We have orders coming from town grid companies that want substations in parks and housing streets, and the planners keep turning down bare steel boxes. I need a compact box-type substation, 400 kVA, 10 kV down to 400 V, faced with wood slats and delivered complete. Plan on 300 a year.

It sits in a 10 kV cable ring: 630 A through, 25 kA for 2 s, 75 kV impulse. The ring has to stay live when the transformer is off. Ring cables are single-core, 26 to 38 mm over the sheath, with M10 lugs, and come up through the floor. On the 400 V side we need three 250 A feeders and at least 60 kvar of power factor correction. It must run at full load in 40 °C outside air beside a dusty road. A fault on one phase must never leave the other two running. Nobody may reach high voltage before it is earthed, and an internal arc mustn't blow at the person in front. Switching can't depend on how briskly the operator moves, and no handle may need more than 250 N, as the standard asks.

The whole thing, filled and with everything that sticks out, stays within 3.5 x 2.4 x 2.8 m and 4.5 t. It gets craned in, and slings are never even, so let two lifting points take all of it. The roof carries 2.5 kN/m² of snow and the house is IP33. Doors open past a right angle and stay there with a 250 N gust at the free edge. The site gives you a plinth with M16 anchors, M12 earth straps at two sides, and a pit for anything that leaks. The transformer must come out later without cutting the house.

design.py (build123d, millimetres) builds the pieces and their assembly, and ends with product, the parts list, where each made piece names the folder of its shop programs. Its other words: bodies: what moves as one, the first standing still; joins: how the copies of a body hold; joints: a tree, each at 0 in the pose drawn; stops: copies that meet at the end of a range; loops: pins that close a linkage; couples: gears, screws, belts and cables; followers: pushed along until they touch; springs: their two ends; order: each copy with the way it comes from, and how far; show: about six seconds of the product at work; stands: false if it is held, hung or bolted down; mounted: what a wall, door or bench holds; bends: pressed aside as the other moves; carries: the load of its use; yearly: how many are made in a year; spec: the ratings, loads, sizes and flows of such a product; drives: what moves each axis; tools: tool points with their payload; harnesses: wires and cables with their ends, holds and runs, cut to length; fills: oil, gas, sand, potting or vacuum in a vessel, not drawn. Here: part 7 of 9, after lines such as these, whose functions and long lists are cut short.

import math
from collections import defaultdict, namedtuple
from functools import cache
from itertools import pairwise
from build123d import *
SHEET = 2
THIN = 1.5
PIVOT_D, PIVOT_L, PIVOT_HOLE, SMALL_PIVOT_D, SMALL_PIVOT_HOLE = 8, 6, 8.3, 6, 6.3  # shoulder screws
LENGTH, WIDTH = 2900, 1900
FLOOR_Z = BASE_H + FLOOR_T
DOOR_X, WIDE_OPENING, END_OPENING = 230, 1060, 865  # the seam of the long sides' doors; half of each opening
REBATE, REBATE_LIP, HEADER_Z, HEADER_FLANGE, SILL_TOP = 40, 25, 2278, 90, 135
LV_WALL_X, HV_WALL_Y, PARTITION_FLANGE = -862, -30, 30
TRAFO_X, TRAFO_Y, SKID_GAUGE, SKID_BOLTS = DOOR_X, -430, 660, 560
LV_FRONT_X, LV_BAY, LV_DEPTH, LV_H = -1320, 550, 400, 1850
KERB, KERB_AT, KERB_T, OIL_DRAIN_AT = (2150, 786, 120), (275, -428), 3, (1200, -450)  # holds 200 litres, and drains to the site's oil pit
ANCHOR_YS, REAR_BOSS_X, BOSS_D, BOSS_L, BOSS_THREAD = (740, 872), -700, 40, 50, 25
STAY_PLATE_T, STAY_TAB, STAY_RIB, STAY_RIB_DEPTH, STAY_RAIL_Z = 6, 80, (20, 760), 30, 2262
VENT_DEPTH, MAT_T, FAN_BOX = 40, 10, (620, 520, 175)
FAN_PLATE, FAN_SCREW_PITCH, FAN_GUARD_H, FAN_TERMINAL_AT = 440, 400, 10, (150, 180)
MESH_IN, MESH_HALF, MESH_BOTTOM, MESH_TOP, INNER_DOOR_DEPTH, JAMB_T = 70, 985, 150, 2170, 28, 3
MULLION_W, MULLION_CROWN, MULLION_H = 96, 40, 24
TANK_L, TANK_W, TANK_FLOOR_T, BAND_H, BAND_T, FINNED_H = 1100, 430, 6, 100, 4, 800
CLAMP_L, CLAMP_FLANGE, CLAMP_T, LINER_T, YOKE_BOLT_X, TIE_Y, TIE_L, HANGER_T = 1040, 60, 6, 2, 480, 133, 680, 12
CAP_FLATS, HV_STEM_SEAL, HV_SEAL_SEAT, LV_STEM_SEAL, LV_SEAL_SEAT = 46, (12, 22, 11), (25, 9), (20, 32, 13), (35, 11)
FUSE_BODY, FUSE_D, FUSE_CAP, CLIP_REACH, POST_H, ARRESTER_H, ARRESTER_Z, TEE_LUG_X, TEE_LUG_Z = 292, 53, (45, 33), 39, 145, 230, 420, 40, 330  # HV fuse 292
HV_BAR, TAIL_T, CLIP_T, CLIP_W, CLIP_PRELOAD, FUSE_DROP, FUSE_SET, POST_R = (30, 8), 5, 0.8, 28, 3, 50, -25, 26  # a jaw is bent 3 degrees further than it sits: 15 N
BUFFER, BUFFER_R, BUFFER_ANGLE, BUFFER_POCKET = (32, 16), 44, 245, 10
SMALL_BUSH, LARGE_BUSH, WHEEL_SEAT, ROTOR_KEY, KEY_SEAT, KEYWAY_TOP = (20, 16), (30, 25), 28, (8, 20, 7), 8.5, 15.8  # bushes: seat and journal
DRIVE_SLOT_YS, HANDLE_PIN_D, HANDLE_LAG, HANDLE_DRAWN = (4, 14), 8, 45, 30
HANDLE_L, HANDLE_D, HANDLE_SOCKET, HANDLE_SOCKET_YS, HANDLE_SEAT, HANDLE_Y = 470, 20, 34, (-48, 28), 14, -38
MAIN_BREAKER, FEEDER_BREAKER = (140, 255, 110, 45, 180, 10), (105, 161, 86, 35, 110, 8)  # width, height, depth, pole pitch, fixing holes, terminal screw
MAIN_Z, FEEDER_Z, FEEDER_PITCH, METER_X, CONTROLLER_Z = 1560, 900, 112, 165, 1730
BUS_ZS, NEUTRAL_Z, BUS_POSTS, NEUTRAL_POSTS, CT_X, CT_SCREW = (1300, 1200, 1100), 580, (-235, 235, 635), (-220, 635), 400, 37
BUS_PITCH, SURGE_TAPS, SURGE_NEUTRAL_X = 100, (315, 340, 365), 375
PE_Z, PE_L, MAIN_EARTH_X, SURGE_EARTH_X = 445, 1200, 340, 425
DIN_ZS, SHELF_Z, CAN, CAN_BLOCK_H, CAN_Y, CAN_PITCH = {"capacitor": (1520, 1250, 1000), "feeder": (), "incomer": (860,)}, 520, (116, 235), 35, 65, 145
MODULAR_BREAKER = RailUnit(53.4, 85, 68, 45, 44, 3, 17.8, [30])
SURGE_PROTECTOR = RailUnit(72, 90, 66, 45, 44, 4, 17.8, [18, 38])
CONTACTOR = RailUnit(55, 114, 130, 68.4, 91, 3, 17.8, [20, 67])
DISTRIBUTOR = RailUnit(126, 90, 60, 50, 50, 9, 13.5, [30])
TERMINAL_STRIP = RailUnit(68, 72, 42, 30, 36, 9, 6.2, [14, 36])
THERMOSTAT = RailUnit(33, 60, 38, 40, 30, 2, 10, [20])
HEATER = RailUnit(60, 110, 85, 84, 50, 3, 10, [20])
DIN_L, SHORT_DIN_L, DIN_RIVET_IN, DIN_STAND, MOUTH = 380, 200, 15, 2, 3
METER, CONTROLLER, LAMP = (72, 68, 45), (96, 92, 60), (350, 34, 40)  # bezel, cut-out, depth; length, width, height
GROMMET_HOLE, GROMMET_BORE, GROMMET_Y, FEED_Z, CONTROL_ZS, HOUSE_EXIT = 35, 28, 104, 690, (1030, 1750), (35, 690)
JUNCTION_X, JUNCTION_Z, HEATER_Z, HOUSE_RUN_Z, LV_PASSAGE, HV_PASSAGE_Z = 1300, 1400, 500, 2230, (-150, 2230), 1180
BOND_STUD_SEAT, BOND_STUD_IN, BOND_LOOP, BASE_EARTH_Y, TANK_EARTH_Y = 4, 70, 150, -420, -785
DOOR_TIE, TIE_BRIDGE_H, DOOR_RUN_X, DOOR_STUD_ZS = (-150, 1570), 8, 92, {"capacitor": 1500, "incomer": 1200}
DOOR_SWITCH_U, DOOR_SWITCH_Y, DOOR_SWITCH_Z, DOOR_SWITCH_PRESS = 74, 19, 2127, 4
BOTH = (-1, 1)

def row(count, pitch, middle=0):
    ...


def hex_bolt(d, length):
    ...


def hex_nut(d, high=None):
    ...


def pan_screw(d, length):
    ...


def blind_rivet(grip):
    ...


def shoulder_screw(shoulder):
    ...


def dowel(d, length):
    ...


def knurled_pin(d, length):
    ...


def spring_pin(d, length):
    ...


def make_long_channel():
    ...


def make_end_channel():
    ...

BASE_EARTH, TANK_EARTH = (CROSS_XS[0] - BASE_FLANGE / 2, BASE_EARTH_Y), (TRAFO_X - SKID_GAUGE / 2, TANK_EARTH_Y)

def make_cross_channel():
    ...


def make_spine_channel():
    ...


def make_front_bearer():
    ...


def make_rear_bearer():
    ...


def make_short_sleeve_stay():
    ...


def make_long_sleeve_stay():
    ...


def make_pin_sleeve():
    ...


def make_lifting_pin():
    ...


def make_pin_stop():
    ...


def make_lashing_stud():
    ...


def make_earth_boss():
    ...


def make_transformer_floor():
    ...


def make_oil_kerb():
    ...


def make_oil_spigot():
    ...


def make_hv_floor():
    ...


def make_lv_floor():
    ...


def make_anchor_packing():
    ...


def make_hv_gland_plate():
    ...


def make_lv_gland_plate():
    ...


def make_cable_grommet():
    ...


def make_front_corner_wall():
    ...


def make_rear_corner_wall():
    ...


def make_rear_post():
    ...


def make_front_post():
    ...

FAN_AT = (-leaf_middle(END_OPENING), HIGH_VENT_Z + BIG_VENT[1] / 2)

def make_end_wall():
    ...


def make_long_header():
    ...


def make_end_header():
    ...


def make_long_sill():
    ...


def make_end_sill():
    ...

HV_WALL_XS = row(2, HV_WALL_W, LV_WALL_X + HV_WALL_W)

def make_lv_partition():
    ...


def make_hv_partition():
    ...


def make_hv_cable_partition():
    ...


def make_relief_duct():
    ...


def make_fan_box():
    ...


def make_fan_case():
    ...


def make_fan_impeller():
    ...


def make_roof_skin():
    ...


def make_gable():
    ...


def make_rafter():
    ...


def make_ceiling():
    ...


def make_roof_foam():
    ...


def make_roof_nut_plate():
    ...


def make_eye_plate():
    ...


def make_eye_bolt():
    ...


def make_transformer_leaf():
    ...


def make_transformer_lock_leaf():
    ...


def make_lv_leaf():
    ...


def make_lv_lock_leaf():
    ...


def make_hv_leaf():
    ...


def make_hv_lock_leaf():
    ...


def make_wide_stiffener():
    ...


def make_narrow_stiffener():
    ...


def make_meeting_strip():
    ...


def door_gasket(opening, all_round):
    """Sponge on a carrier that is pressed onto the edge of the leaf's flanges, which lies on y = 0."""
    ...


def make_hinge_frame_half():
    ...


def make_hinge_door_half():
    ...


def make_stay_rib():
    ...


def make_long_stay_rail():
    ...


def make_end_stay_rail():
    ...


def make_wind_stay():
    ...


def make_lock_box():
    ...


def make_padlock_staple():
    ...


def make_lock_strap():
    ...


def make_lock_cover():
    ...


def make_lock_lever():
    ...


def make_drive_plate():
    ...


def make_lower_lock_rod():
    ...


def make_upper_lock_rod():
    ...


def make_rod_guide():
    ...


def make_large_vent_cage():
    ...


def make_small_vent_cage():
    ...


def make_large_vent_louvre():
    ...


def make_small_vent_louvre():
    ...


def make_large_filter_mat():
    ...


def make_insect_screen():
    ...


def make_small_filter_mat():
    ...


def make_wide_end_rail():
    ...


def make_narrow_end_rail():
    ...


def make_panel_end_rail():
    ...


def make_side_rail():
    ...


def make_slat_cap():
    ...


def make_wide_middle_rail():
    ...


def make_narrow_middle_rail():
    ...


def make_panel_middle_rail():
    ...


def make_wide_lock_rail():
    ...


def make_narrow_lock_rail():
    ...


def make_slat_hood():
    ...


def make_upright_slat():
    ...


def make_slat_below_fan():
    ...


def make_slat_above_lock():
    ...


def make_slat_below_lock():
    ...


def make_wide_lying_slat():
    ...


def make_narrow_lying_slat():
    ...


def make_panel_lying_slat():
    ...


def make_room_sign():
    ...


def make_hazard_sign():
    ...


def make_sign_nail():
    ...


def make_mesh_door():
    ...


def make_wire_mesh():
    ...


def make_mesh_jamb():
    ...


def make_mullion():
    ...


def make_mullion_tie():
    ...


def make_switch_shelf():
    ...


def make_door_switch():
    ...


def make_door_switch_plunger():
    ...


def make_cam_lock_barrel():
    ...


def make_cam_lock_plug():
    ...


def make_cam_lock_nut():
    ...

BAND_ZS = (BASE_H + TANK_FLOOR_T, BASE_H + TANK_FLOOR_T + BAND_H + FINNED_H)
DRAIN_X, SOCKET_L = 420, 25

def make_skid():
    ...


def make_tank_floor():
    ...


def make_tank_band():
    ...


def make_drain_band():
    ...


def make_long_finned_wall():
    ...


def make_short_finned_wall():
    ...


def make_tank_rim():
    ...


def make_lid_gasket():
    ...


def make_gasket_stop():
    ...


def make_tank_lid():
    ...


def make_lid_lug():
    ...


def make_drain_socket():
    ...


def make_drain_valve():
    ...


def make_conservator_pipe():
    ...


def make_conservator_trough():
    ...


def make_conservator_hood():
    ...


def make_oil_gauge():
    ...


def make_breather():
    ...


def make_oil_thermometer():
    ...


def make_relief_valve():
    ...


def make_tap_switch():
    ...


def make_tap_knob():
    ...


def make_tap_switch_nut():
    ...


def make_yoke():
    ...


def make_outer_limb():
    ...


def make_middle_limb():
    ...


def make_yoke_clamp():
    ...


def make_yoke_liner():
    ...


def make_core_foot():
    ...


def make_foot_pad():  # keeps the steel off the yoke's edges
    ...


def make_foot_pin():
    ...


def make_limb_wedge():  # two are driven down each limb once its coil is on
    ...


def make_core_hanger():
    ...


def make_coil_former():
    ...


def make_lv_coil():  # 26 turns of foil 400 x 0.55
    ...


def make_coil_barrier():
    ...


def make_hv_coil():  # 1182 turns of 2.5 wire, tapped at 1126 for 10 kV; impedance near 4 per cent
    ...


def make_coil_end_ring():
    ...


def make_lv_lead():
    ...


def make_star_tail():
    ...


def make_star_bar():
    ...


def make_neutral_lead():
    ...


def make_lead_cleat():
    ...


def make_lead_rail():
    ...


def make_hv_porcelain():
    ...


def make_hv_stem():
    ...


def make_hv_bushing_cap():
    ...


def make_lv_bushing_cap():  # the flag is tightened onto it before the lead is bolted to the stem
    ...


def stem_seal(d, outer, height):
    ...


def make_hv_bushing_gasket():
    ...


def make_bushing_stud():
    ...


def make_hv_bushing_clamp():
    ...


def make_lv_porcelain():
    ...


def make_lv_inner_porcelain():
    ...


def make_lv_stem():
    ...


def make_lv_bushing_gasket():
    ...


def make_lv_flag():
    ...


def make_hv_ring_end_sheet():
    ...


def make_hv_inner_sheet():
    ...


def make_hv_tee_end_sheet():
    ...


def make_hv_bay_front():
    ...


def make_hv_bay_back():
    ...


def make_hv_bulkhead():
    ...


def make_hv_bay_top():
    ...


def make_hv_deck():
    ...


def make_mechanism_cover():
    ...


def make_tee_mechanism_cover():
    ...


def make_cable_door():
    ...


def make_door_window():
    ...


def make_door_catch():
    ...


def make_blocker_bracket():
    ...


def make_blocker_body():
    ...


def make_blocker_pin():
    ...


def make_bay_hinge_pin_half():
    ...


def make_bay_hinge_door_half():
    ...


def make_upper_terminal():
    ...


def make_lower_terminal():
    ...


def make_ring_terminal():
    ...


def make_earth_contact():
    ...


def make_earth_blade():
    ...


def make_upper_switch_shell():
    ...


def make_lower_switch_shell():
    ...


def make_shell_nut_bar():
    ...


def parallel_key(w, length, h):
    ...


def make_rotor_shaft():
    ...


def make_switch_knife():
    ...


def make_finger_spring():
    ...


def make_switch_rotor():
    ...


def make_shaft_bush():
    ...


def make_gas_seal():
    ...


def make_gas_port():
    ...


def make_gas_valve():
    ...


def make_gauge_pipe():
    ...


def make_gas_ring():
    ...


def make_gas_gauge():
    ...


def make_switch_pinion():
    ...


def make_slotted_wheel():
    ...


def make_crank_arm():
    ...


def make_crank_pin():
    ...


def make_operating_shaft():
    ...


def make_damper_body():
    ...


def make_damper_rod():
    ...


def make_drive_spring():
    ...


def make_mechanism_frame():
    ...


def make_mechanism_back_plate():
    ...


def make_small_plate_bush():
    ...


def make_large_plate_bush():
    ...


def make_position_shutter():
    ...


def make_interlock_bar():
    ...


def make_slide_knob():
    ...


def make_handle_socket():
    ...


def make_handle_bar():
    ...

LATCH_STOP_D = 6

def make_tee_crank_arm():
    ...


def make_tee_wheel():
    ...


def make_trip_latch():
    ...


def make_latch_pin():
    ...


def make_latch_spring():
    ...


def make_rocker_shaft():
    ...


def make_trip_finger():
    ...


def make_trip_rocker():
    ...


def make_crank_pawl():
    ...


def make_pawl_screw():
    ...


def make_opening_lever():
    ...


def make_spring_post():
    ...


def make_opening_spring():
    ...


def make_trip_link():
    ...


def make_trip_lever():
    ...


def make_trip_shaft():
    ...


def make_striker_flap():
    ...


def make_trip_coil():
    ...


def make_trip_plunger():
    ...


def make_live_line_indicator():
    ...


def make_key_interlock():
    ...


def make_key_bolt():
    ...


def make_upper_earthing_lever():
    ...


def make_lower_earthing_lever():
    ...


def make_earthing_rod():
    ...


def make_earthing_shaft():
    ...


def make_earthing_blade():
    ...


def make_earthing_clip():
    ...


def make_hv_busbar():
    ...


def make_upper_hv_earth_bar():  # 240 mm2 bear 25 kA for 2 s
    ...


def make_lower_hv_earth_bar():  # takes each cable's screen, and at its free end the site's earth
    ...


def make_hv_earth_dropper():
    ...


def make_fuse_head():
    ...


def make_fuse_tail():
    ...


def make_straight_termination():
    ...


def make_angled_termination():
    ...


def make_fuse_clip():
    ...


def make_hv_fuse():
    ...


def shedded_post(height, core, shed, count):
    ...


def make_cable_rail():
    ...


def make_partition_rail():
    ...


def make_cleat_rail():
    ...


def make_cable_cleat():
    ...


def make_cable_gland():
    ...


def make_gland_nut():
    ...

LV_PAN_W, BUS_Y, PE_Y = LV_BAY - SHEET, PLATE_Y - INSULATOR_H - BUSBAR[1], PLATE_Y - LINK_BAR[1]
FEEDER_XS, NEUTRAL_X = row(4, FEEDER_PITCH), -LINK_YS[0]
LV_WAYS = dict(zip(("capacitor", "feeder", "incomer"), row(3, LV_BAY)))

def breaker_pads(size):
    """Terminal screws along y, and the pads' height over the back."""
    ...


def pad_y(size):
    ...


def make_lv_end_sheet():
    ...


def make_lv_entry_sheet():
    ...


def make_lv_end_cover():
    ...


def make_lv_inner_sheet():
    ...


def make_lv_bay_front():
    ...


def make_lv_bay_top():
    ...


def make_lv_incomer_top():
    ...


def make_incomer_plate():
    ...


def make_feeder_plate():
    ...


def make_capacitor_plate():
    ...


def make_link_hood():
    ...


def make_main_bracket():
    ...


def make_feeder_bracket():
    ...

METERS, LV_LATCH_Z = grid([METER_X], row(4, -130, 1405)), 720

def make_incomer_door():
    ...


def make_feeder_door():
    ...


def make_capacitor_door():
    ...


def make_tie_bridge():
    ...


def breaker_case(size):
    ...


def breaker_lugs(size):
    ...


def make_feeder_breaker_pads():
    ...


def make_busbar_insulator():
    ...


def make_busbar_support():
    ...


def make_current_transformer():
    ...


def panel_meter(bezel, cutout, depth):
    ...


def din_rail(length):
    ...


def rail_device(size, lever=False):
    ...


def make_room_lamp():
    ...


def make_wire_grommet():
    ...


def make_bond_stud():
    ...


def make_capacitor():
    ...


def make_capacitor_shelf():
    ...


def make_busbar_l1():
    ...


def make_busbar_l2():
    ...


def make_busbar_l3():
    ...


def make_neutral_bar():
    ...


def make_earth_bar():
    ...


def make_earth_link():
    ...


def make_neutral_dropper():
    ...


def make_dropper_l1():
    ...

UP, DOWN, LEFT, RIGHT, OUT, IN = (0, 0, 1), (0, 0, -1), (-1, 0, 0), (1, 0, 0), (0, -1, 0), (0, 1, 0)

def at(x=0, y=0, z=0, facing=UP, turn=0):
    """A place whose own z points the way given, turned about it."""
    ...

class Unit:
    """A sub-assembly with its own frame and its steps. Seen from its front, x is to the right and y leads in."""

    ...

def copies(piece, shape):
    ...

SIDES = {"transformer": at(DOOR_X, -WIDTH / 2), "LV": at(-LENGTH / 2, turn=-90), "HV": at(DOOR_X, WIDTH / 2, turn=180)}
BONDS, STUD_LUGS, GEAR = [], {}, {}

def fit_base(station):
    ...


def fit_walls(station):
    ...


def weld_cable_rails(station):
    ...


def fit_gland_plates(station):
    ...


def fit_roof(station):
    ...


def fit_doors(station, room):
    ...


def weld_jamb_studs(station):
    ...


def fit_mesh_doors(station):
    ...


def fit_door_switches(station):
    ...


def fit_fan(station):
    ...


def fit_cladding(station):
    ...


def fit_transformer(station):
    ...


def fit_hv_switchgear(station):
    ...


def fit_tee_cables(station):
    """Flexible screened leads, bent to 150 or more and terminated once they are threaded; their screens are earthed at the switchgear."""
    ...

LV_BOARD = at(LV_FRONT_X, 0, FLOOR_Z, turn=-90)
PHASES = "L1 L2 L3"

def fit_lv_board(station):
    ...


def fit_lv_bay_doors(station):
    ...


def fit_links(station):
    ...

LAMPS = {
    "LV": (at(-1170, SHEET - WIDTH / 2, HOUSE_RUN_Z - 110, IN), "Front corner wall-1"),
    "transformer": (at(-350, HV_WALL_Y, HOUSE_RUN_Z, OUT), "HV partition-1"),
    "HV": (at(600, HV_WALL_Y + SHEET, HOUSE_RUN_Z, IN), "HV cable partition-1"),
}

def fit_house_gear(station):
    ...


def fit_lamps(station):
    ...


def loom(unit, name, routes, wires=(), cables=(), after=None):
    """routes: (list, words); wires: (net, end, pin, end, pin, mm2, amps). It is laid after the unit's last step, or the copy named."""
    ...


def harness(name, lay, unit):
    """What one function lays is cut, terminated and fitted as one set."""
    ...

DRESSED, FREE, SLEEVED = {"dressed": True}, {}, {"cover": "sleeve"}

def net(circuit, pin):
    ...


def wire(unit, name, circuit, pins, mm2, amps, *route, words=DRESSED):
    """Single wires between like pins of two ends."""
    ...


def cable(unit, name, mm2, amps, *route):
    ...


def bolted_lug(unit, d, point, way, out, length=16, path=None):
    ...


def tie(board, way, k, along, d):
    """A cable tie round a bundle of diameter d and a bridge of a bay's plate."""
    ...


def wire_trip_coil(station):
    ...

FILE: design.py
def wire_capacitors(board):
    bay, block_ways = board.moved(at(LV_WAYS["capacitor"])), "- L1 - - L2 - - L3 -"
    pads = board.terminals("Bank breaker pads-1", "L3 L2 L1", (FEEDER_XS[0], pad_y(FEEDER_BREAKER), FEEDER_Z - breaker_pads(FEEDER_BREAKER)[0]), DOWN, FEEDER_BREAKER[3], by="ring M8")
    wire(board, "Capacitor feed", "bank", PHASES, 50, 103, {**pads, "row": board.way(OUT)},
         board.point(FEEDER_XS[0], 32, 760), board.point(FEEDER_XS[0], GROMMET_Y, FEED_Z), bay.point(212, GROMMET_Y, FEED_Z),
         tie(board, "capacitor", 0, UP, 25), tie(board, "capacitor", 1, UP, 25), bay.point(212, 110, 1690), bay.point(0, 102, 1690), GEAR["XD"].top(block_ways))
    for k, x in enumerate(row(3, CAN_PITCH), 1):
        breaker, contactor = GEAR[f"Q{k}"], GEAR[f"K{k}"]
        sidestep = [bay.point(x * 0.28, 102, 1410), bay.point(x, 102, 1360)] * bool(x)
        wire(board, f"Step {k} supply", "bank", PHASES, 16, 34, GEAR["XD"].bottom("- - - " * (k - 1) + PHASES), *sidestep, breaker.top())
        wire(board, f"Step {k} link", f"step {k}", PHASES, 16, 34, breaker.bottom(), contactor.top())
        can = bay.terminals(f"Capacitor-{k}", PHASES, (x, CAN_Y, SHELF_Z + CAN[1] + CAN_BLOCK_H), UP, CONTACTOR.pitch)
        wire(board, f"Step {k} load", f"capacitor {k}", PHASES, 16, 34, contactor.bottom(), can)


def wire_control_supply(board):
    bay, surge, breaker, strip = board.moved(at(LV_WAYS["incomer"])), GEAR["F1"], GEAR["Q4"], GEAR["X1"]
    for k, (phase, x, z) in enumerate(zip(PHASES.split(), SURGE_TAPS, BUS_ZS)):
        end = surge.top("- " * k + phase)
        wire(board, f"Surge lead {phase}", "bus", phase, 16, 2, bolted_lug(board, 8, (x, BUS_Y, z), OUT, DOWN),
             board.point(x, BUS_Y - 4, z - 30), board.point(x, BUS_Y - 25, z - 65), board.point(x, BUS_Y - 25, 1010), list(Vector(end["at"]) + Vector(0, 0, 40)), end)
    wire(board, "Surge lead N", "bus", "N", 16, 2, bolted_lug(board, 10, (SURGE_NEUTRAL_X, BUS_Y, NEUTRAL_Z), OUT, UP), surge.bottom("N"))
    wire(board, "Surge lead PE", "bus", "PE", 16, 0, bolted_lug(board, 10, (SURGE_EARTH_X, PE_Y, PE_Z), OUT, UP), board.point(SURGE_EARTH_X, PE_Y - 4, NEUTRAL_Z + 60), surge.bottom("- - - PE"))
    wire(board, "Control feed", "bus", PHASES, 16, 2, surge.top(tier=0), bay.point(-159, 112, 962), bay.point(-60, 102, 962), breaker.top())
    wire(board, "Control phases", "control", PHASES, 2.5, 2, breaker.bottom(), bay.point(-60, 100, 770), bay.point(31, 96, 770), strip.bottom())
    wire(board, "Control return", "control", "N PE", 2.5, 2, surge.bottom("- N PE", 0), bay.point(-150, 114, 745), bay.point(-60, 114, 745), bay.point(47, 96, 745), strip.bottom("- - - N PE"))
    ways, (low, high) = "- L2 L3 N PE S2 S1", CONTROL_ZS
    cable(board, "Controller cable", 2.5, 5, strip.top(ways, 0), bay.point(47, 120, low), tie(board, "incomer", 0, LEFT, 13),
          bay.point(-180, GROMMET_Y, low), board.point(150, GROMMET_Y, low), tie(board, "feeder", 0, UP, 13), board.point(150, 127, high), tie(board, "feeder", 0, LEFT, 13),
          board.point(-220, GROMMET_Y, high), board.point(-330, GROMMET_Y, high), tie(board, "capacitor", 3, LEFT, 13), board.point(-LV_BAY - 108, 120, high), GEAR["X2"].top(ways, 0))


def door_loop(bay, bridge, fixed):
    """The wires hang in a sleeved loop from a tie on the plate to one on the door."""
    x, z = DOOR_TIE
    moving = {"tie": bridge, "at": bay.point(x, DOOR_WIRE_Y + TIE_BRIDGE_H, z), "along": UP}
    return moving, ([fixed, bay.point(x, 55, z - 215), moving], SLEEVED)


DOOR_WIRE_Y = SHEET - INNER_DOOR_DEPTH + 7


def wire_meters(board):
    bay, door, earth = board.moved(at(LV_WAYS["incomer"])), "Incomer door-1", STUD_LUGS["incomer"]
    strip = GEAR["X1"].top("- L2 L3 - PE S2 S1")
    coils = [board.terminals(f"Current transformer-{k}", "S1 S2", (CT_X, BUS_Y + 32, z), LEFT, 16, UP) for k, z in enumerate(BUS_ZS, 1)]
    meters = [bay.terminals(f"Panel meter-{k}", "L2 L3" if k == 4 else "S1 S2", (x, 5, z + METER[1] / 2), UP, 20) for k, (x, z) in enumerate(METERS, 1)]
    ties, turn = [tie(board, "incomer", k, UP, 13) for k in range(3)], tie(board, "incomer", 3, DOWN, 14)
    for node in coils + ties:
        node["after"] = "Earth link-1"
    first, loop = door_loop(bay, "Tie bridge-2", turn)
    clips = [bay.clip(door, (DOOR_RUN_X, DOOR_WIRE_Y, z + 110), DOWN) for _, z in METERS]
    routes = [([strip, bay.point(47, 96, 985), tie(board, "incomer", 1, LEFT, 10), bay.point(-215, 128, 985), *ties, bay.point(-215, 127, 1650), bay.point(-140, 127, 1650), turn], DRESSED), loop]
    routes += [([first, bay.point(DOOR_TIE[0], DOOR_WIRE_Y, 1765), bay.clip(door, (-30, DOOR_WIRE_Y, 1765), RIGHT), bay.point(DOOR_RUN_X, DOOR_WIRE_Y, 1765), *clips, earth], DRESSED)]
    routes += [(pair, FREE) for pair in (*zip(coils, ties[::-1]), *zip(clips, meters))]
    wires = [(f"current {k}", coil, "S1", meter, "S1", 2.5, 5) for k, (coil, meter) in enumerate(zip(coils, meters), 1)]
    wires += [("control S2", a, "S2", b, "S2", 2.5, 5) for a, b in pairwise([strip, *coils[::-1], meters[1], meters[2]])]
    wires += [("control S1", strip, "S1", meters[0], "S2", 2.5, 5), ("PE", strip, "PE", earth, "PE", 2.5, 0)]
    loom(board, "Meter loom", routes, wires + [(net("control", pin), strip, pin, meters[3], pin, 1.5, 0.1) for pin in ("L2", "L3")])


def wire_controller(board):
    bay, door, earth = board.moved(at(LV_WAYS["capacitor"])), "Capacitor door-1", STUD_LUGS["capacitor"]
    strip, turn = GEAR["X2"].top("K1 L2 L3 - PE S2 S1 K2 K3"), tie(board, "capacitor", 2, DOWN, 14)
    controller = bay.terminals("Capacitor controller-1", "L2 L3 S1 S2 K1 K2 K3", (0, 15, CONTROLLER_Z - CONTROLLER[1] / 2), DOWN, 7.5)
    first, loop = door_loop(bay, "Tie bridge-1", turn)
    clip = bay.clip(door, (-50, DOOR_WIRE_Y, 1620), RIGHT)
    routes = [([strip, bay.point(-105, 90, 1745), bay.point(-150, 127, 1745), turn], DRESSED), loop, ([first, clip, controller], FREE), ([clip, earth], FREE)]
    wires = [(net("control", pin), strip, pin, controller, pin, *((2.5, 5) if pin in ("S1", "S2") else (1.5, 0.5))) for pin in controller["pins"]]
    loom(board, "Controller loom", routes, wires + [("PE", strip, "PE", earth, "PE", 2.5, 0)])
    strip, coils = GEAR["X2"].bottom("K1 - - N - - - K2 K3", 0), [GEAR[f"K{k}"].top(f"K{k} N", 0) for k in (1, 2, 3)]
    ties = [tie(board, "capacitor", k, RIGHT, 8) for k in range(3)]
    routes = [([strip, bay.point(-105, 122, 1425), bay.point(-215, 130, 1425), tie(board, "capacitor", 3, DOWN, 8), bay.point(-215, 130, 1130), *ties], DRESSED)]
    wires = [(f"control K{k}", strip, f"K{k}", coil, f"K{k}", 1.5, 0.15) for k, coil in enumerate(coils, 1)]
    loom(board, "Coil loom", routes + [(pair, FREE) for pair in zip(ties, coils)], wires + [("N", a, "N", b, "N", 1.5, 0.5) for a, b in pairwise([strip, *coils])])


def wire_house(station):
    point, z, mains = station.point, HOUSE_RUN_Z, "L1 N PE"
    bay, front = station.moved(LV_BOARD * at(LV_WAYS["incomer"])), station.moved(SIDES["transformer"])
    warm, cold, lv_side, hv_side, near = GEAR["X3"], GEAR["X4"], LV_WALL_X - SHEET - 4, HV_WALL_Y + SHEET + 4, HV_WALL_Y - 4

    def lamp(k, end, y=0):
        return station.moved(list(LAMPS.values())[k - 1][0]).terminals(f"Room lamp-{k}", mains, (end * LAMP[0] / 2, y, 14), (end, 0, 0), 5, UP)

    def on_lv(y, z, along):
        return station.clip("LV partition-1", (lv_side, y, z), along)

    def on_hv(x, y, z, along):
        return station.clip("HV partition-1" if x < sum(HV_WALL_XS) / 2 else "HV cable partition-1", (x, y, z), along)
    u, level = HOUSE_EXIT
    cable(station, "House feed", 1.5, 1.3, GEAR["X1"].bottom("L1 - - N PE", 0), bay.point(u, 118, level + 80), bay.point(u, 85, level), bay.point(u, 400, level),
          *(on_lv(-800, v, UP) for v in (1050, 1500, 1950)), point(lv_side, -830, z - 140), point(-900, 16 - WIDTH / 2, z - 118), lamp(1, 1, 8))
    cable(station, "Lamp link", 1.5, 1.3, lamp(1, 1, -8), point(-930, 16 - WIDTH / 2, z - 102), point(lv_side - 10, -900, z), on_lv(-800, z, IN), on_lv(-350, z, IN),
          point(-920, LV_PASSAGE[0] - 70, z), point(-920, *LV_PASSAGE), point(-780, *LV_PASSAGE), point(-680, HV_WALL_Y - 14, z), lamp(2, -1))
    cable(station, "Junction feed", 1.5, 1.3, lamp(2, 1), *(on_hv(x, near, z, RIGHT) for x in (150, 650, 1150)), *(on_hv(JUNCTION_X - 18, near, v, DOWN) for v in (2100, 1700)), warm.top(mains, 0))
    cable(station, "Thermostat cable", 1.5, 0.7, warm.bottom("L1 - - FAN"), point(JUNCTION_X - 15, HV_WALL_Y - 38, JUNCTION_Z - 110), point(JUNCTION_X - 80, HV_WALL_Y - 22, JUNCTION_Z - 110), GEAR["B1"].bottom("L1 FAN"))
    x, y = LENGTH / 2 - SHEET - FAN_BOX[2] - 10, FAN_AT[0] + FAN_TERMINAL_AT[0]
    fan = station.terminals("Fan case-1", "FAN N PE", (x, y, FAN_AT[1] - FAN_TERMINAL_AT[1] - 30), DOWN, 6, IN)
    cable(station, "Fan cable", 1.5, 0.7, warm.top("- - - FAN N PE"), point(JUNCTION_X, HV_WALL_Y - 38, 1520), point(x, y, 1580), fan)
    cable(station, "HV room feed", 1.5, 1, warm.bottom("- - - - N PE L1 TRIP", 0), point(JUNCTION_X + 9, HV_WALL_Y - 16, HV_PASSAGE_Z + 120), point(JUNCTION_X, HV_WALL_Y - 60, HV_PASSAGE_Z),
          point(JUNCTION_X, HV_WALL_Y + 60, HV_PASSAGE_Z), on_hv(JUNCTION_X - 34, hv_side + 1, 850, DOWN), cold.top(mains + " TRIP", 0))
    cable(station, "Heater cable", 1.5, 0.5, cold.bottom(mains), point(JUNCTION_X - 31, hv_side + 34, HEATER_Z - 135), point(JUNCTION_X + 65, hv_side + 18, HEATER_Z - 135), GEAR["E1"].bottom(mains))
    cable(station, "HV lamp cable", 1.5, 0.1, cold.top(mains), point(JUNCTION_X - 31, hv_side + 34, HEATER_Z + 130), *(on_hv(JUNCTION_X - 70, hv_side, v, UP) for v in (900, 1500, 2100)),
          on_hv(1100, hv_side, z, LEFT), lamp(3, 1))
    y = MESH_IN + DOOR_SWITCH_Y + 70
    switches = [front.terminals(f"Door switch-{k}", "L1 TRIP", (side * DOOR_SWITCH_U, y, DOOR_SWITCH_Z + 15), IN, 4) for k, side in enumerate(BOTH, 1)]
    post, strip = front.clip("Mullion-1", (0, MESH_IN + INNER_DOOR_DEPTH + MULLION_H + SHEET + 5, DOOR_SWITCH_Z + 100), UP), warm.top("- - - - - - L1 TRIP", 0)
    end, top, lane = LENGTH / 2 - SHEET - 4, HEADER_Z + SHEET + 4, REBATE + SHEET + STAY_PLATE_T + 4
    route = [post, front.point(0, 132, top), front.point(70, 132, top), front.point(70, lane, top), *(front.clip("Long stay rail-1", (u, lane, top), RIGHT) for u in (150, 400, 680, 950)),
             front.point(1000, lane, top), front.point(1000, 110, top), point(end, -840, top), *(station.clip("End wall-1", (end, v, top), IN) for v in (-800, -450, -100)),
             point(end, near, top), point(JUNCTION_X + 16, near, top), *(on_hv(JUNCTION_X + 16, near, v, DOWN) for v in (2200, 1900, 1600)), strip]
    sleeved = {"cover": "grey sleeve", **DRESSED}
    routes = [([*route[::-1], front.point(0, y - 30, DOOR_SWITCH_Z + 70), front.point(DOOR_SWITCH_U, y + 35, DOOR_SWITCH_Z + 50), front.point(DOOR_SWITCH_U, y + 35, DOOR_SWITCH_Z + 15), switches[1]], sleeved)]
    routes += [([switches[1], *(front.point(-side * DOOR_SWITCH_U, y + 55, DOOR_SWITCH_Z + 15) for side in BOTH), switches[0]], sleeved)]
    loom(station, "Door switch loom", routes, [(net("control", pin), a, pin, b, pin, 1.5, 1) for pin in strip["pins"] for a, b in pairwise([strip, *switches[::-1]])])


def wire_earthing(station):
    board = station.moved(LV_BOARD)
    bar, base = bolted_lug(board, 10, (MAIN_EARTH_X, PE_Y, PE_Z), OUT, DOWN), bolted_lug(station, 10, (*BASE_EARTH, FLOOR_Z), UP, RIGHT, 20)
    wire(station, "Main earth", "earth", "PE", 120, 0, bar, board.point(MAIN_EARTH_X, PE_Y - 9, 330), board.point(-BASE_EARTH_Y, 140, 130), board.point(-BASE_EARTH_Y, 140, 10), base)
    boss = (TRAFO_X - DRAIN_X, TRAFO_Y - TANK_W / 2 - BAND_T - BOSS_L, FLOOR_Z + BAND_ZS[0] + 40)
    tank, base = bolted_lug(station, 12, boss, OUT, LEFT, 20), bolted_lug(station, 10, (*TANK_EARTH, FLOOR_Z), UP, LEFT, 20, [(0, 0, KERB[2] + 25), (0, -250, 0)])
    wire(station, "Tank earth", "earth", "PE", 50, 0, tank, station.point(boss[0] - 80, boss[1] - 7, boss[2]), station.point(boss[0] - 80, TANK_EARTH_Y, FLOOR_Z + 7), base)


def bond_doors(station):
    for door, fixed, moving, loop in BONDS:
        low = (Vector(fixed["at"]) + Vector(moving["at"])) / 2 + Vector(loop)
        wire(station, f"Bond of the {door}", "earth", "PE", 6, 0, fixed, list(low), moving, words=SLEEVED if "mesh" in door else FREE)


STATION = Unit("substation")
fit_base(STATION)
fit_walls(STATION)
weld_jamb_studs(STATION)
weld_cable_rails(STATION)
fit_gland_plates(STATION)
fit_house_gear(STATION)
fit_transformer(STATION)
fit_hv_switchgear(STATION)
wire_trip_coil(STATION)
fit_tee_cables(STATION)
fit_lv_board(STATION)
fit_links(STATION)
fit_lamps(STATION)
harness("Earthing", wire_earthing, STATION)
fit_lv_bay_doors(STATION)
wire_meters(STATION.moved(LV_BOARD))
harness("Controller wiring", wire_controller, STATION.moved(LV_BOARD))
fit_door_switches(STATION)
fit_mesh_doors(STATION)
for ROOM in SIDES:
    fit_doors(STATION, ROOM)
fit_fan(STATION)
harness("House wiring", wire_house, STATION)
harness("Door bonds", bond_doors, STATION)
fit_roof(STATION)
fit_cladding(STATION)

if __name__ == "__main__":
    assembly = Compound(children=[
        *copies("Long channel", make_long_channel()),  # Long channel
        *copies("End channel", make_end_channel()),  # End channel
        *copies("Cross channel", make_cross_channel()),  # Cross channel
        *copies("Spine channel", make_spine_channel()),  # Spine channel
        *copies("Front bearer", make_front_bearer()),  # Front bearer
        *copies("Rear bearer", make_rear_bearer()),  # Rear bearer
        *copies("Short sleeve stay", make_short_sleeve_stay()),  # Short sleeve stay
        *copies("Long sleeve stay", make_long_sleeve_stay()),  # Long sleeve stay
        *copies("Pin sleeve", make_pin_sleeve()),  # Pin sleeve
        *copies("Lifting pin", make_lifting_pin()),  # Lifting pin
        *copies("Pin stop", make_pin_stop()),  # Pin stop
        *copies("Lashing stud", make_lashing_stud()),  # Lashing stud
        *copies("Earth boss", make_earth_boss()),  # Earth boss
        *copies("Transformer floor", make_transformer_floor()),  # Transformer floor
        *copies("Oil kerb", make_oil_kerb()),  # Oil kerb
        *copies("Oil spigot", make_oil_spigot()),  # Oil spigot
        *copies("HV floor", make_hv_floor()),  # HV floor
        *copies("LV floor", make_lv_floor()),  # LV floor
        *copies("Anchor packing", make_anchor_packing()),  # Anchor packing
        *copies("HV gland plate", make_hv_gland_plate()),  # HV gland plate
        *copies("LV gland plate", make_lv_gland_plate()),  # LV gland plate
        *copies("Cable grommet", make_cable_grommet()),  # Cable grommet
        *copies("Front corner wall", make_front_corner_wall()),  # Front corner wall
        *copies("Rear corner wall", make_rear_corner_wall()),  # Rear corner wall
        *copies("Front post", make_front_post()),  # Front post
        *copies("Rear post", make_rear_post()),  # Rear post
        *copies("End wall", make_end_wall()),  # End wall
        *copies("Long header", make_long_header()),  # Long header
        *copies("End header", make_end_header()),  # End header
        *copies("Long sill", make_long_sill()),  # Long sill
        *copies("End sill", make_end_sill()),  # End sill
        *copies("LV partition", make_lv_partition()),  # LV partition
        *copies("HV partition", make_hv_partition()),  # HV partition
        *copies("HV cable partition", make_hv_cable_partition()),  # HV cable partition
        *copies("Relief duct", make_relief_duct()),  # Relief duct
        *copies("Fan box", make_fan_box()),  # Fan box
        *copies("Fan case", make_fan_case()),  # Fan case
        *copies("Fan impeller", make_fan_impeller()),  # Fan impeller
        *copies("Roof skin", make_roof_skin()),  # Roof skin
        *copies("Gable", make_gable()),  # Gable
        *copies("Rafter", make_rafter()),  # Rafter
        *copies("Ceiling", make_ceiling()),  # Ceiling
        *copies("Roof foam", make_roof_foam()),  # Roof foam
        *copies("Roof nut plate", make_roof_nut_plate()),  # Roof nut plate
        *copies("Eye plate", make_eye_plate()),  # Eye plate
        *copies("Eye bolt", make_eye_bolt()),  # Eye bolt
        *copies("Transformer leaf", make_transformer_leaf()),  # Transformer leaf
        *copies("Transformer lock leaf", make_transformer_lock_leaf()),  # Transformer lock leaf
        *copies("LV leaf", make_lv_leaf()),  # LV leaf
        *copies("LV lock leaf", make_lv_lock_leaf()),  # LV lock leaf
        *copies("HV leaf", make_hv_leaf()),  # HV leaf
        *copies("HV lock leaf", make_hv_lock_leaf()),  # HV lock leaf
        *copies("Wide stiffener", make_wide_stiffener()),  # Wide stiffener
        *copies("Narrow stiffener", make_narrow_stiffener()),  # Narrow stiffener
        *copies("Meeting strip", make_meeting_strip()),  # Meeting strip
        *copies("Wide ring gasket", door_gasket(WIDE_OPENING, True)),  # Wide ring gasket
        *copies("Wide open gasket", door_gasket(WIDE_OPENING, False)),  # Wide open gasket
        *copies("Narrow ring gasket", door_gasket(END_OPENING, True)),  # Narrow ring gasket
        *copies("Narrow open gasket", door_gasket(END_OPENING, False)),  # Narrow open gasket
        *copies("Hinge frame half", make_hinge_frame_half()),  # Hinge frame half
        *copies("Hinge door half", make_hinge_door_half()),  # Hinge door half
        *copies("Stay rib", make_stay_rib()),  # Stay rib
        *copies("Long stay rail", make_long_stay_rail()),  # Long stay rail
        *copies("End stay rail", make_end_stay_rail()),  # End stay rail
        *copies("Wind stay", make_wind_stay()),  # Wind stay
        *copies("Lock box", make_lock_box()),  # Lock box
        *copies("Padlock staple", make_padlock_staple()),  # Padlock staple
        *copies("Lock strap", make_lock_strap()),  # Lock strap
        *copies("Lock cover", make_lock_cover()),  # Lock cover
        *copies("Lock lever", make_lock_lever()),  # Lock lever
        *copies("Drive plate", make_drive_plate()),  # Drive plate
        *copies("Lower lock rod", make_lower_lock_rod()),  # Lower lock rod
        *copies("Upper lock rod", make_upper_lock_rod()),  # Upper lock rod
        *copies("Rod guide", make_rod_guide()),  # Rod guide
        *copies("Cover pin", knurled_pin(4, 80)),  # Cover pin
        *copies("Cover magnet", dowel(8, 3)),  # Cover magnet
        *copies("Large vent cage", make_large_vent_cage()),  # Large vent cage
        *copies("Small vent cage", make_small_vent_cage()),  # Small vent cage
        *copies("Large vent louvre", make_large_vent_louvre()),  # Large vent louvre

        *copies("Small vent louvre", make_small_vent_louvre()),  # Small vent louvre
        *copies("Large filter mat", make_large_filter_mat()),  # Large filter mat
        *copies("Small filter mat", make_small_filter_mat()),  # Small filter mat
        *copies("Insect screen", make_insect_screen()),  # Insect screen
        *copies("Wide end rail", make_wide_end_rail()),  # Wide end rail
        *copies("Narrow end rail", make_narrow_end_rail()),  # Narrow end rail
        *copies("Panel end rail", make_panel_end_rail()),  # Panel end rail
        *copies("Side rail", make_side_rail()),  # Side rail
        *copies("Slat cap", make_slat_cap()),  # Slat cap
        *copies("Wide middle rail", make_wide_middle_rail()),  # Wide middle rail
        *copies("Narrow middle rail", make_narrow_middle_rail()),  # Narrow middle rail
        *copies("Panel middle rail", make_panel_middle_rail()),  # Panel middle rail
        *copies("Wide lock rail", make_wide_lock_rail()),  # Wide lock rail
        *copies("Narrow lock rail", make_narrow_lock_rail()),  # Narrow lock rail
        *copies("Slat hood", make_slat_hood()),  # Slat hood
        *copies("Upright slat", make_upright_slat()),  # Upright slat
        *copies("Slat below fan", make_slat_below_fan()),  # Slat below fan
        *copies("Slat above lock", make_slat_above_lock()),  # Slat above lock
        *copies("Slat below lock", make_slat_below_lock()),  # Slat below lock
        *copies("Wide lying slat", make_wide_lying_slat()),  # Wide lying slat
        *copies("Narrow lying slat", make_narrow_lying_slat()),  # Narrow lying slat
        *copies("Panel lying slat", make_panel_lying_slat()),  # Panel lying slat
        *copies("Room sign", make_room_sign()),  # Room sign
        *copies("Hazard sign", make_hazard_sign()),  # Hazard sign
        *copies("Sign nail", make_sign_nail()),  # Sign nail
        *copies("Mesh door", make_mesh_door()),  # Mesh door
        *copies("Wire mesh", make_wire_mesh()),  # Wire mesh
        *copies("Mesh jamb", make_mesh_jamb()),  # Mesh jamb
        *copies("Mullion", make_mullion()),  # Mullion
        *copies("Mullion tie", make_mullion_tie()),  # Mullion tie
        *copies("Switch shelf", make_switch_shelf()),  # Switch shelf
        *copies("Door switch", make_door_switch()),  # Door switch
        *copies("Door switch plunger", make_door_switch_plunger()),  # Door switch plunger
        *copies("Bond stud", make_bond_stud()),  # Bond stud
        *copies("Rivet", blind_rivet(THIN + SHEET)),  # Rivet
        *copies("Long rivet", blind_rivet(2 * THIN + SHEET)),  # Long rivet
        *copies("Short rivet", blind_rivet(SHEET + 1)),  # Short rivet
        *copies("Shoulder screw", shoulder_screw(PIVOT_D)),  # Shoulder screw
        *copies("Small shoulder screw", shoulder_screw(SMALL_PIVOT_D)),  # Small shoulder screw
        *copies("Weld nut M10", hex_nut(10, 8)),  # Weld nut M10
        *copies("Weld nut M16", hex_nut(16, 13)),  # Weld nut M16
        *copies("Cam lock barrel", make_cam_lock_barrel()),  # Cam lock barrel
        *copies("Cam lock plug", make_cam_lock_plug()),  # Cam lock plug
        *copies("Cam lock nut", make_cam_lock_nut()),  # Cam lock nut
        *copies("Guard lock barrel", make_cam_lock_barrel()),  # Guard lock barrel
        *copies("Guard lock plug", make_cam_lock_plug()),  # Guard lock plug
        *copies("Guard lock nut", make_cam_lock_nut()),  # Guard lock nut
        *copies("Skid", make_skid()),  # Skid
        *copies("Tank floor", make_tank_floor()),  # Tank floor
        *copies("Tank band", make_tank_band()),  # Tank band
        *copies("Drain band", make_drain_band()),  # Drain band
        *copies("Long finned wall", make_long_finned_wall()),  # Long finned wall
        *copies("Short finned wall", make_short_finned_wall()),  # Short finned wall
        *copies("Tank rim", make_tank_rim()),  # Tank rim
        *copies("Lid gasket", make_lid_gasket()),  # Lid gasket
        *copies("Gasket stop", make_gasket_stop()),  # Gasket stop
        *copies("Tank lid", make_tank_lid()),  # Tank lid
        *copies("Lid lug", make_lid_lug()),  # Lid lug
        *copies("Conservator pipe", make_conservator_pipe()),  # Conservator pipe
        *copies("Conservator trough", make_conservator_trough()),  # Conservator trough
        *copies("Conservator hood", make_conservator_hood()),  # Conservator hood
        *copies("Drain socket", make_drain_socket()),  # Drain socket
        *copies("Drain valve", make_drain_valve()),  # Drain valve
        *copies("Oil gauge", make_oil_gauge()),  # Oil gauge
        *copies("Breather", make_breather()),  # Breather
        *copies("Relief valve", make_relief_valve()),  # Relief valve
        *copies("Oil thermometer", make_oil_thermometer()),  # Oil thermometer
        *copies("Tap switch", make_tap_switch()),  # Tap switch
        *copies("Tap knob", make_tap_knob()),  # Tap knob
        *copies("Tap switch nut", make_tap_switch_nut()),  # Tap switch nut
        *copies("Yoke", make_yoke()),  # Yoke
        *copies("Outer limb", make_outer_limb()),  # Outer limb
        *copies("Middle limb", make_middle_limb()),  # Middle limb
        *copies("Yoke clamp", make_yoke_clamp()),  # Yoke clamp
        *copies("Yoke liner", make_yoke_liner()),  # Yoke liner
        *copies("Core foot", make_core_foot()),  # Core foot
        *copies("Foot pad", make_foot_pad()),  # Foot pad
        *copies("Foot pin", make_foot_pin()),  # Foot pin
        *copies("Limb wedge", make_limb_wedge()),  # Limb wedge
        *copies("Core hanger", make_core_hanger()),  # Core hanger
        *copies("Coil former", make_coil_former()),  # Coil former
        *copies("LV coil", make_lv_coil()),  # LV coil
        *copies("Coil barrier", make_coil_barrier()),  # Coil barrier
        *copies("HV coil", make_hv_coil()),  # HV coil
        *copies("Coil end ring", make_coil_end_ring()),  # Coil end ring
        *copies("LV lead", make_lv_lead()),  # LV lead
        *copies("Star tail", make_star_tail()),  # Star tail
        *copies("Star bar", make_star_bar()),  # Star bar
        *copies("Neutral lead", make_neutral_lead()),  # Neutral lead
        *copies("Lead rail", make_lead_rail()),  # Lead rail
        *copies("Lead cleat", make_lead_cleat()),  # Lead cleat
        *copies("Tie bolt", hex_bolt(12, TIE_L)),  # Tie bolt
        *copies("HV porcelain", make_hv_porcelain()),  # HV porcelain
        *copies("HV stem", make_hv_stem()),  # HV stem
        *copies("HV bushing cap", make_hv_bushing_cap()),  # HV bushing cap
        *copies("HV stem seal", stem_seal(*HV_STEM_SEAL)),  # HV stem seal
        *copies("HV bushing gasket", make_hv_bushing_gasket()),  # HV bushing gasket
        *copies("HV bushing clamp", make_hv_bushing_clamp()),  # HV bushing clamp
        *copies("Bushing stud", make_bushing_stud()),  # Bushing stud
        *copies("LV porcelain", make_lv_porcelain()),  # LV porcelain
        *copies("LV inner porcelain", make_lv_inner_porcelain()),  # LV inner porcelain
        *copies("LV stem", make_lv_stem()),  # LV stem
        *copies("LV bushing cap", make_lv_bushing_cap()),  # LV bushing cap
        *copies("LV stem seal", stem_seal(*LV_STEM_SEAL)),  # LV stem seal
        *copies("LV bushing gasket", make_lv_bushing_gasket()),  # LV bushing gasket
        *copies("LV flag", make_lv_flag()),  # LV flag
        *copies("HV ring end sheet", make_hv_ring_end_sheet()),  # HV ring end sheet
        *copies("HV inner sheet", make_hv_inner_sheet()),  # HV inner sheet
        *copies("HV tee end sheet", make_hv_tee_end_sheet()),  # HV tee end sheet
        *copies("HV bay front", make_hv_bay_front()),  # HV bay front
        *copies("HV bay back", make_hv_bay_back()),  # HV bay back
        *copies("HV bulkhead", make_hv_bulkhead()),  # HV bulkhead
        *copies("HV bay top", make_hv_bay_top()),  # HV bay top
        *copies("HV deck", make_hv_deck()),  # HV deck
        *copies("Mechanism cover", make_mechanism_cover()),  # Mechanism cover
        *copies("Tee mechanism cover", make_tee_mechanism_cover()),  # Tee mechanism cover
        *copies("Cover screw", pan_screw(4.8, 9.5)),  # Cover screw
        *copies("Cable door", make_cable_door()),  # Cable door
        *copies("Door window", make_door_window()),  # Door window
        *copies("Door catch", make_door_catch()),  # Door catch
        *copies("Blocker bracket", make_blocker_bracket()),  # Blocker bracket
        *copies("Blocker body", make_blocker_body()),  # Blocker body
        *copies("Blocker pin", make_blocker_pin()),  # Blocker pin
        *copies("Bay hinge pin half", make_bay_hinge_pin_half()),  # Bay hinge pin half
        *copies("Bay hinge door half", make_bay_hinge_door_half()),  # Bay hinge door half
        *copies("Upper terminal", make_upper_terminal()),  # Upper terminal
        *copies("Lower terminal", make_lower_terminal()),  # Lower terminal
        *copies("Ring terminal", make_ring_terminal()),  # Ring terminal
        *copies("Earth contact", make_earth_contact()),  # Earth contact
        *copies("Earth blade", make_earth_blade()),  # Earth blade
        *copies("Upper switch shell", make_upper_switch_shell()),  # Upper switch shell
        *copies("Lower switch shell", make_lower_switch_shell()),  # Lower switch shell
        *copies("Shell nut bar", make_shell_nut_bar()),  # Shell nut bar
        *copies("Rotor shaft", make_rotor_shaft()),  # Rotor shaft
        *copies("Switch knife", make_switch_knife()),  # Switch knife
        *copies("Finger spring", make_finger_spring()),  # Finger spring
        *copies("Switch rotor", make_switch_rotor()),  # Switch rotor
        *copies("Shaft bush", make_shaft_bush()),  # Shaft bush
        *copies("Gas seal", make_gas_seal()),  # Gas seal
        *copies("Gas port", make_gas_port()),  # Gas port
        *copies("Gas valve", make_gas_valve()),  # Gas valve
        *copies("Gauge pipe", make_gauge_pipe()),  # Gauge pipe
        *copies("Gas ring", make_gas_ring()),  # Gas ring
        *copies("Gas gauge", make_gas_gauge()),  # Gas gauge
        *copies("Small plate bush", make_small_plate_bush()),  # Small plate bush
        *copies("Large plate bush", make_large_plate_bush()),  # Large plate bush
        *copies("Switch pinion", make_switch_pinion()),  # Switch pinion
        *copies("Slotted wheel", make_slotted_wheel()),  # Slotted wheel
        *copies("Tee wheel", make_tee_wheel()),  # Tee wheel
        *copies("Crank arm", make_crank_arm()),  # Crank arm
        *copies("Tee crank arm", make_tee_crank_arm()),  # Tee crank arm
        *copies("Crank pin", make_crank_pin()),  # Crank pin
        *copies("Damper rod", make_damper_rod()),  # Damper rod
        *copies("Damper body", make_damper_body()),  # Damper body
        *copies("Wheel buffer", dowel(*BUFFER)),  # Wheel buffer
        *copies("Position shutter", make_position_shutter()),  # Position shutter
        *copies("Operating shaft", make_operating_shaft()),  # Operating shaft
        *copies("Rotor key", parallel_key(*ROTOR_KEY)),  # Rotor key
        *copies("Drive spring", make_drive_spring()),  # Drive spring
        *copies("Mechanism frame", make_mechanism_frame()),  # Mechanism frame
        *copies("Mechanism back plate", make_mechanism_back_plate()),  # Mechanism back plate
        *copies("Interlock bar", make_interlock_bar()),  # Interlock bar
        *copies("Slide knob", make_slide_knob()),  # Slide knob
        *copies("Handle socket", make_handle_socket()),  # Handle socket
        *copies("Handle bar", make_handle_bar()),  # Handle bar
        *copies("Handle pin", spring_pin(HANDLE_PIN_D, HANDLE_SOCKET - 2)),  # Handle pin
        *copies("Trip latch", make_trip_latch()),  # Trip latch
        *copies("Latch pin", make_latch_pin()),  # Latch pin
        *copies("Latch stop", spring_pin(LATCH_STOP_D, 36)),  # Latch stop
        *copies("Latch spring", make_latch_spring()),  # Latch spring
        *copies("Opening spring", make_opening_spring()),  # Opening spring
        *copies("Key interlock", make_key_interlock()),  # Key interlock
        *copies("Key bolt", make_key_bolt()),  # Key bolt
        *copies("Rocker shaft", make_rocker_shaft()),  # Rocker shaft
        *copies("Trip finger", make_trip_finger()),  # Trip finger
        *copies("Trip rocker", make_trip_rocker()),  # Trip rocker
        *copies("Opening lever", make_opening_lever()),  # Opening lever
        *copies("Crank pawl", make_crank_pawl()),  # Crank pawl
        *copies("Pawl screw", make_pawl_screw()),  # Pawl screw
        *copies("Spring post", make_spring_post()),  # Spring post
        *copies("Upper earthing lever", make_upper_earthing_lever()),  # Upper earthing lever
        *copies("Lower earthing lever", make_lower_earthing_lever()),  # Lower earthing lever
        *copies("Earthing rod", make_earthing_rod()),  # Earthing rod
        *copies("Earthing shaft", make_earthing_shaft()),  # Earthing shaft
        *copies("Earthing blade", make_earthing_blade()),  # Earthing blade
        *copies("Earthing clip", make_earthing_clip()),  # Earthing clip
        *copies("Trip link", make_trip_link()),  # Trip link
        *copies("Trip lever", make_trip_lever()),  # Trip lever
        *copies("Trip shaft", make_trip_shaft()),  # Trip shaft
        *copies("Striker flap", make_striker_flap()),  # Striker flap
        *copies("Trip coil", make_trip_coil()),  # Trip coil
        *copies("Trip plunger", make_trip_plunger()),  # Trip plunger
        *copies("Live-line indicator", make_live_line_indicator()),  # Live-line indicator
        *copies("HV busbar", make_hv_busbar()),  # HV busbar
        *copies("Upper HV earth bar", make_upper_hv_earth_bar()),  # Upper HV earth bar
        *copies("Lower HV earth bar", make_lower_hv_earth_bar()),  # Lower HV earth bar
        *copies("HV earth dropper", make_hv_earth_dropper()),  # HV earth dropper
        *copies("Fuse head", make_fuse_head()),  # Fuse head
        *copies("Fuse tail", make_fuse_tail()),  # Fuse tail
        *copies("Fuse clip", make_fuse_clip()),  # Fuse clip
        *copies("HV fuse", make_hv_fuse()),  # HV fuse
        *copies("HV post insulator", shedded_post(POST_H, POST_R, 40, 5)),  # HV post insulator
        *copies("Surge arrester", shedded_post(ARRESTER_H, 25, 45, 6)),  # Surge arrester
        *copies("Cable gland", make_cable_gland()),  # Cable gland
        *copies("Gland nut", make_gland_nut()),  # Gland nut
        *copies("Cable rail", make_cable_rail()),  # Cable rail
        *copies("Partition rail", make_partition_rail()),  # Partition rail
        *copies("Cleat rail", make_cleat_rail()),  # Cleat rail
        *copies("Cable cleat", make_cable_cleat()),  # Cable cleat
        *copies("Straight termination", make_straight_termination()),  # Straight termination
        *copies("Angled termination", make_angled_termination()),  # Angled termination
        *copies("LV end sheet", make_lv_end_sheet()),  # LV end sheet
        *copies("LV entry sheet", make_lv_entry_sheet()),  # LV entry sheet
        *copies("LV end cover", make_lv_end_cover()),  # LV end cover
        *copies("LV inner sheet", make_lv_inner_sheet()),  # LV inner sheet
        *copies("LV bay front", make_lv_bay_front()),  # LV bay front
        *copies("LV bay top", make_lv_bay_top()),  # LV bay top
        *copies("LV incomer top", make_lv_incomer_top()),  # LV incomer top
        *copies("Link hood", make_link_hood()),  # Link hood
        *copies("Incomer plate", make_incomer_plate()),  # Incomer plate
        *copies("Feeder plate", make_feeder_plate()),  # Feeder plate
        *copies("Capacitor plate", make_capacitor_plate()),  # Capacitor plate
        *copies("Main bracket", make_main_bracket()),  # Main bracket
        *copies("Feeder bracket", make_feeder_bracket()),  # Feeder bracket
        *copies("Capacitor shelf", make_capacitor_shelf()),  # Capacitor shelf
        *copies("Incomer door", make_incomer_door()),  # Incomer door
        *copies("Feeder door", make_feeder_door()),  # Feeder door
        *copies("Capacitor door", make_capacitor_door()),  # Capacitor door
        *copies("Tie bridge", make_tie_bridge()),  # Tie bridge
        *copies("Main breaker", breaker_case(MAIN_BREAKER)),  # Main breaker
        *copies("Main breaker pads", breaker_lugs(MAIN_BREAKER)),  # Main breaker pads
        *copies("Feeder breaker", breaker_case(FEEDER_BREAKER)),  # Feeder breaker
        *copies("Feeder breaker pads", make_feeder_breaker_pads()),  # Feeder breaker pads
        *copies("Bank breaker", breaker_case(FEEDER_BREAKER)),  # Bank breaker
        *copies("Bank breaker pads", make_feeder_breaker_pads()),  # Bank breaker pads
        *copies("Busbar insulator", make_busbar_insulator()),  # Busbar insulator
        *copies("Busbar support", make_busbar_support()),  # Busbar support
        *copies("Current transformer", make_current_transformer()),  # Current transformer
        *copies("Panel meter", panel_meter(*METER)),  # Panel meter
        *copies("Capacitor controller", panel_meter(*CONTROLLER)),  # Capacitor controller
        *copies("DIN rail", din_rail(DIN_L)),  # DIN rail
        *copies("Short DIN rail", din_rail(SHORT_DIN_L)),  # Short DIN rail
        *copies("Capacitor breaker", rail_device(MODULAR_BREAKER, lever=True)),  # Capacitor breaker
        *copies("Control breaker", rail_device(MODULAR_BREAKER, lever=True)),  # Control breaker
        *copies("Surge protector", rail_device(SURGE_PROTECTOR)),  # Surge protector
        *copies("Contactor", rail_device(CONTACTOR)),  # Contactor
        *copies("Distribution block", rail_device(DISTRIBUTOR)),  # Distribution block
        *copies("Terminal strip", rail_device(TERMINAL_STRIP)),  # Terminal strip
        *copies("Fan thermostat", rail_device(THERMOSTAT)),  # Fan thermostat
        *copies("Room heater", rail_device(HEATER)),  # Room heater
        *copies("Room lamp", make_room_lamp()),  # Room lamp
        *copies("Wire grommet", make_wire_grommet()),  # Wire grommet
        *copies("Capacitor", make_capacitor()),  # Capacitor
        *copies("Busbar L1", make_busbar_l1()),  # Busbar L1
        *copies("Busbar L2", make_busbar_l2()),  # Busbar L2
        *copies("Busbar L3", make_busbar_l3()),  # Busbar L3
        *copies("Neutral bar", make_neutral_bar()),  # Neutral bar
        *copies("Earth bar", make_earth_bar()),  # Earth bar
        *copies("Earth link", make_earth_link()),  # Earth link
        *copies("Neutral dropper", make_neutral_dropper()),  # Neutral dropper
        *copies("Dropper L1", make_dropper_l1()),  # Dropper L1
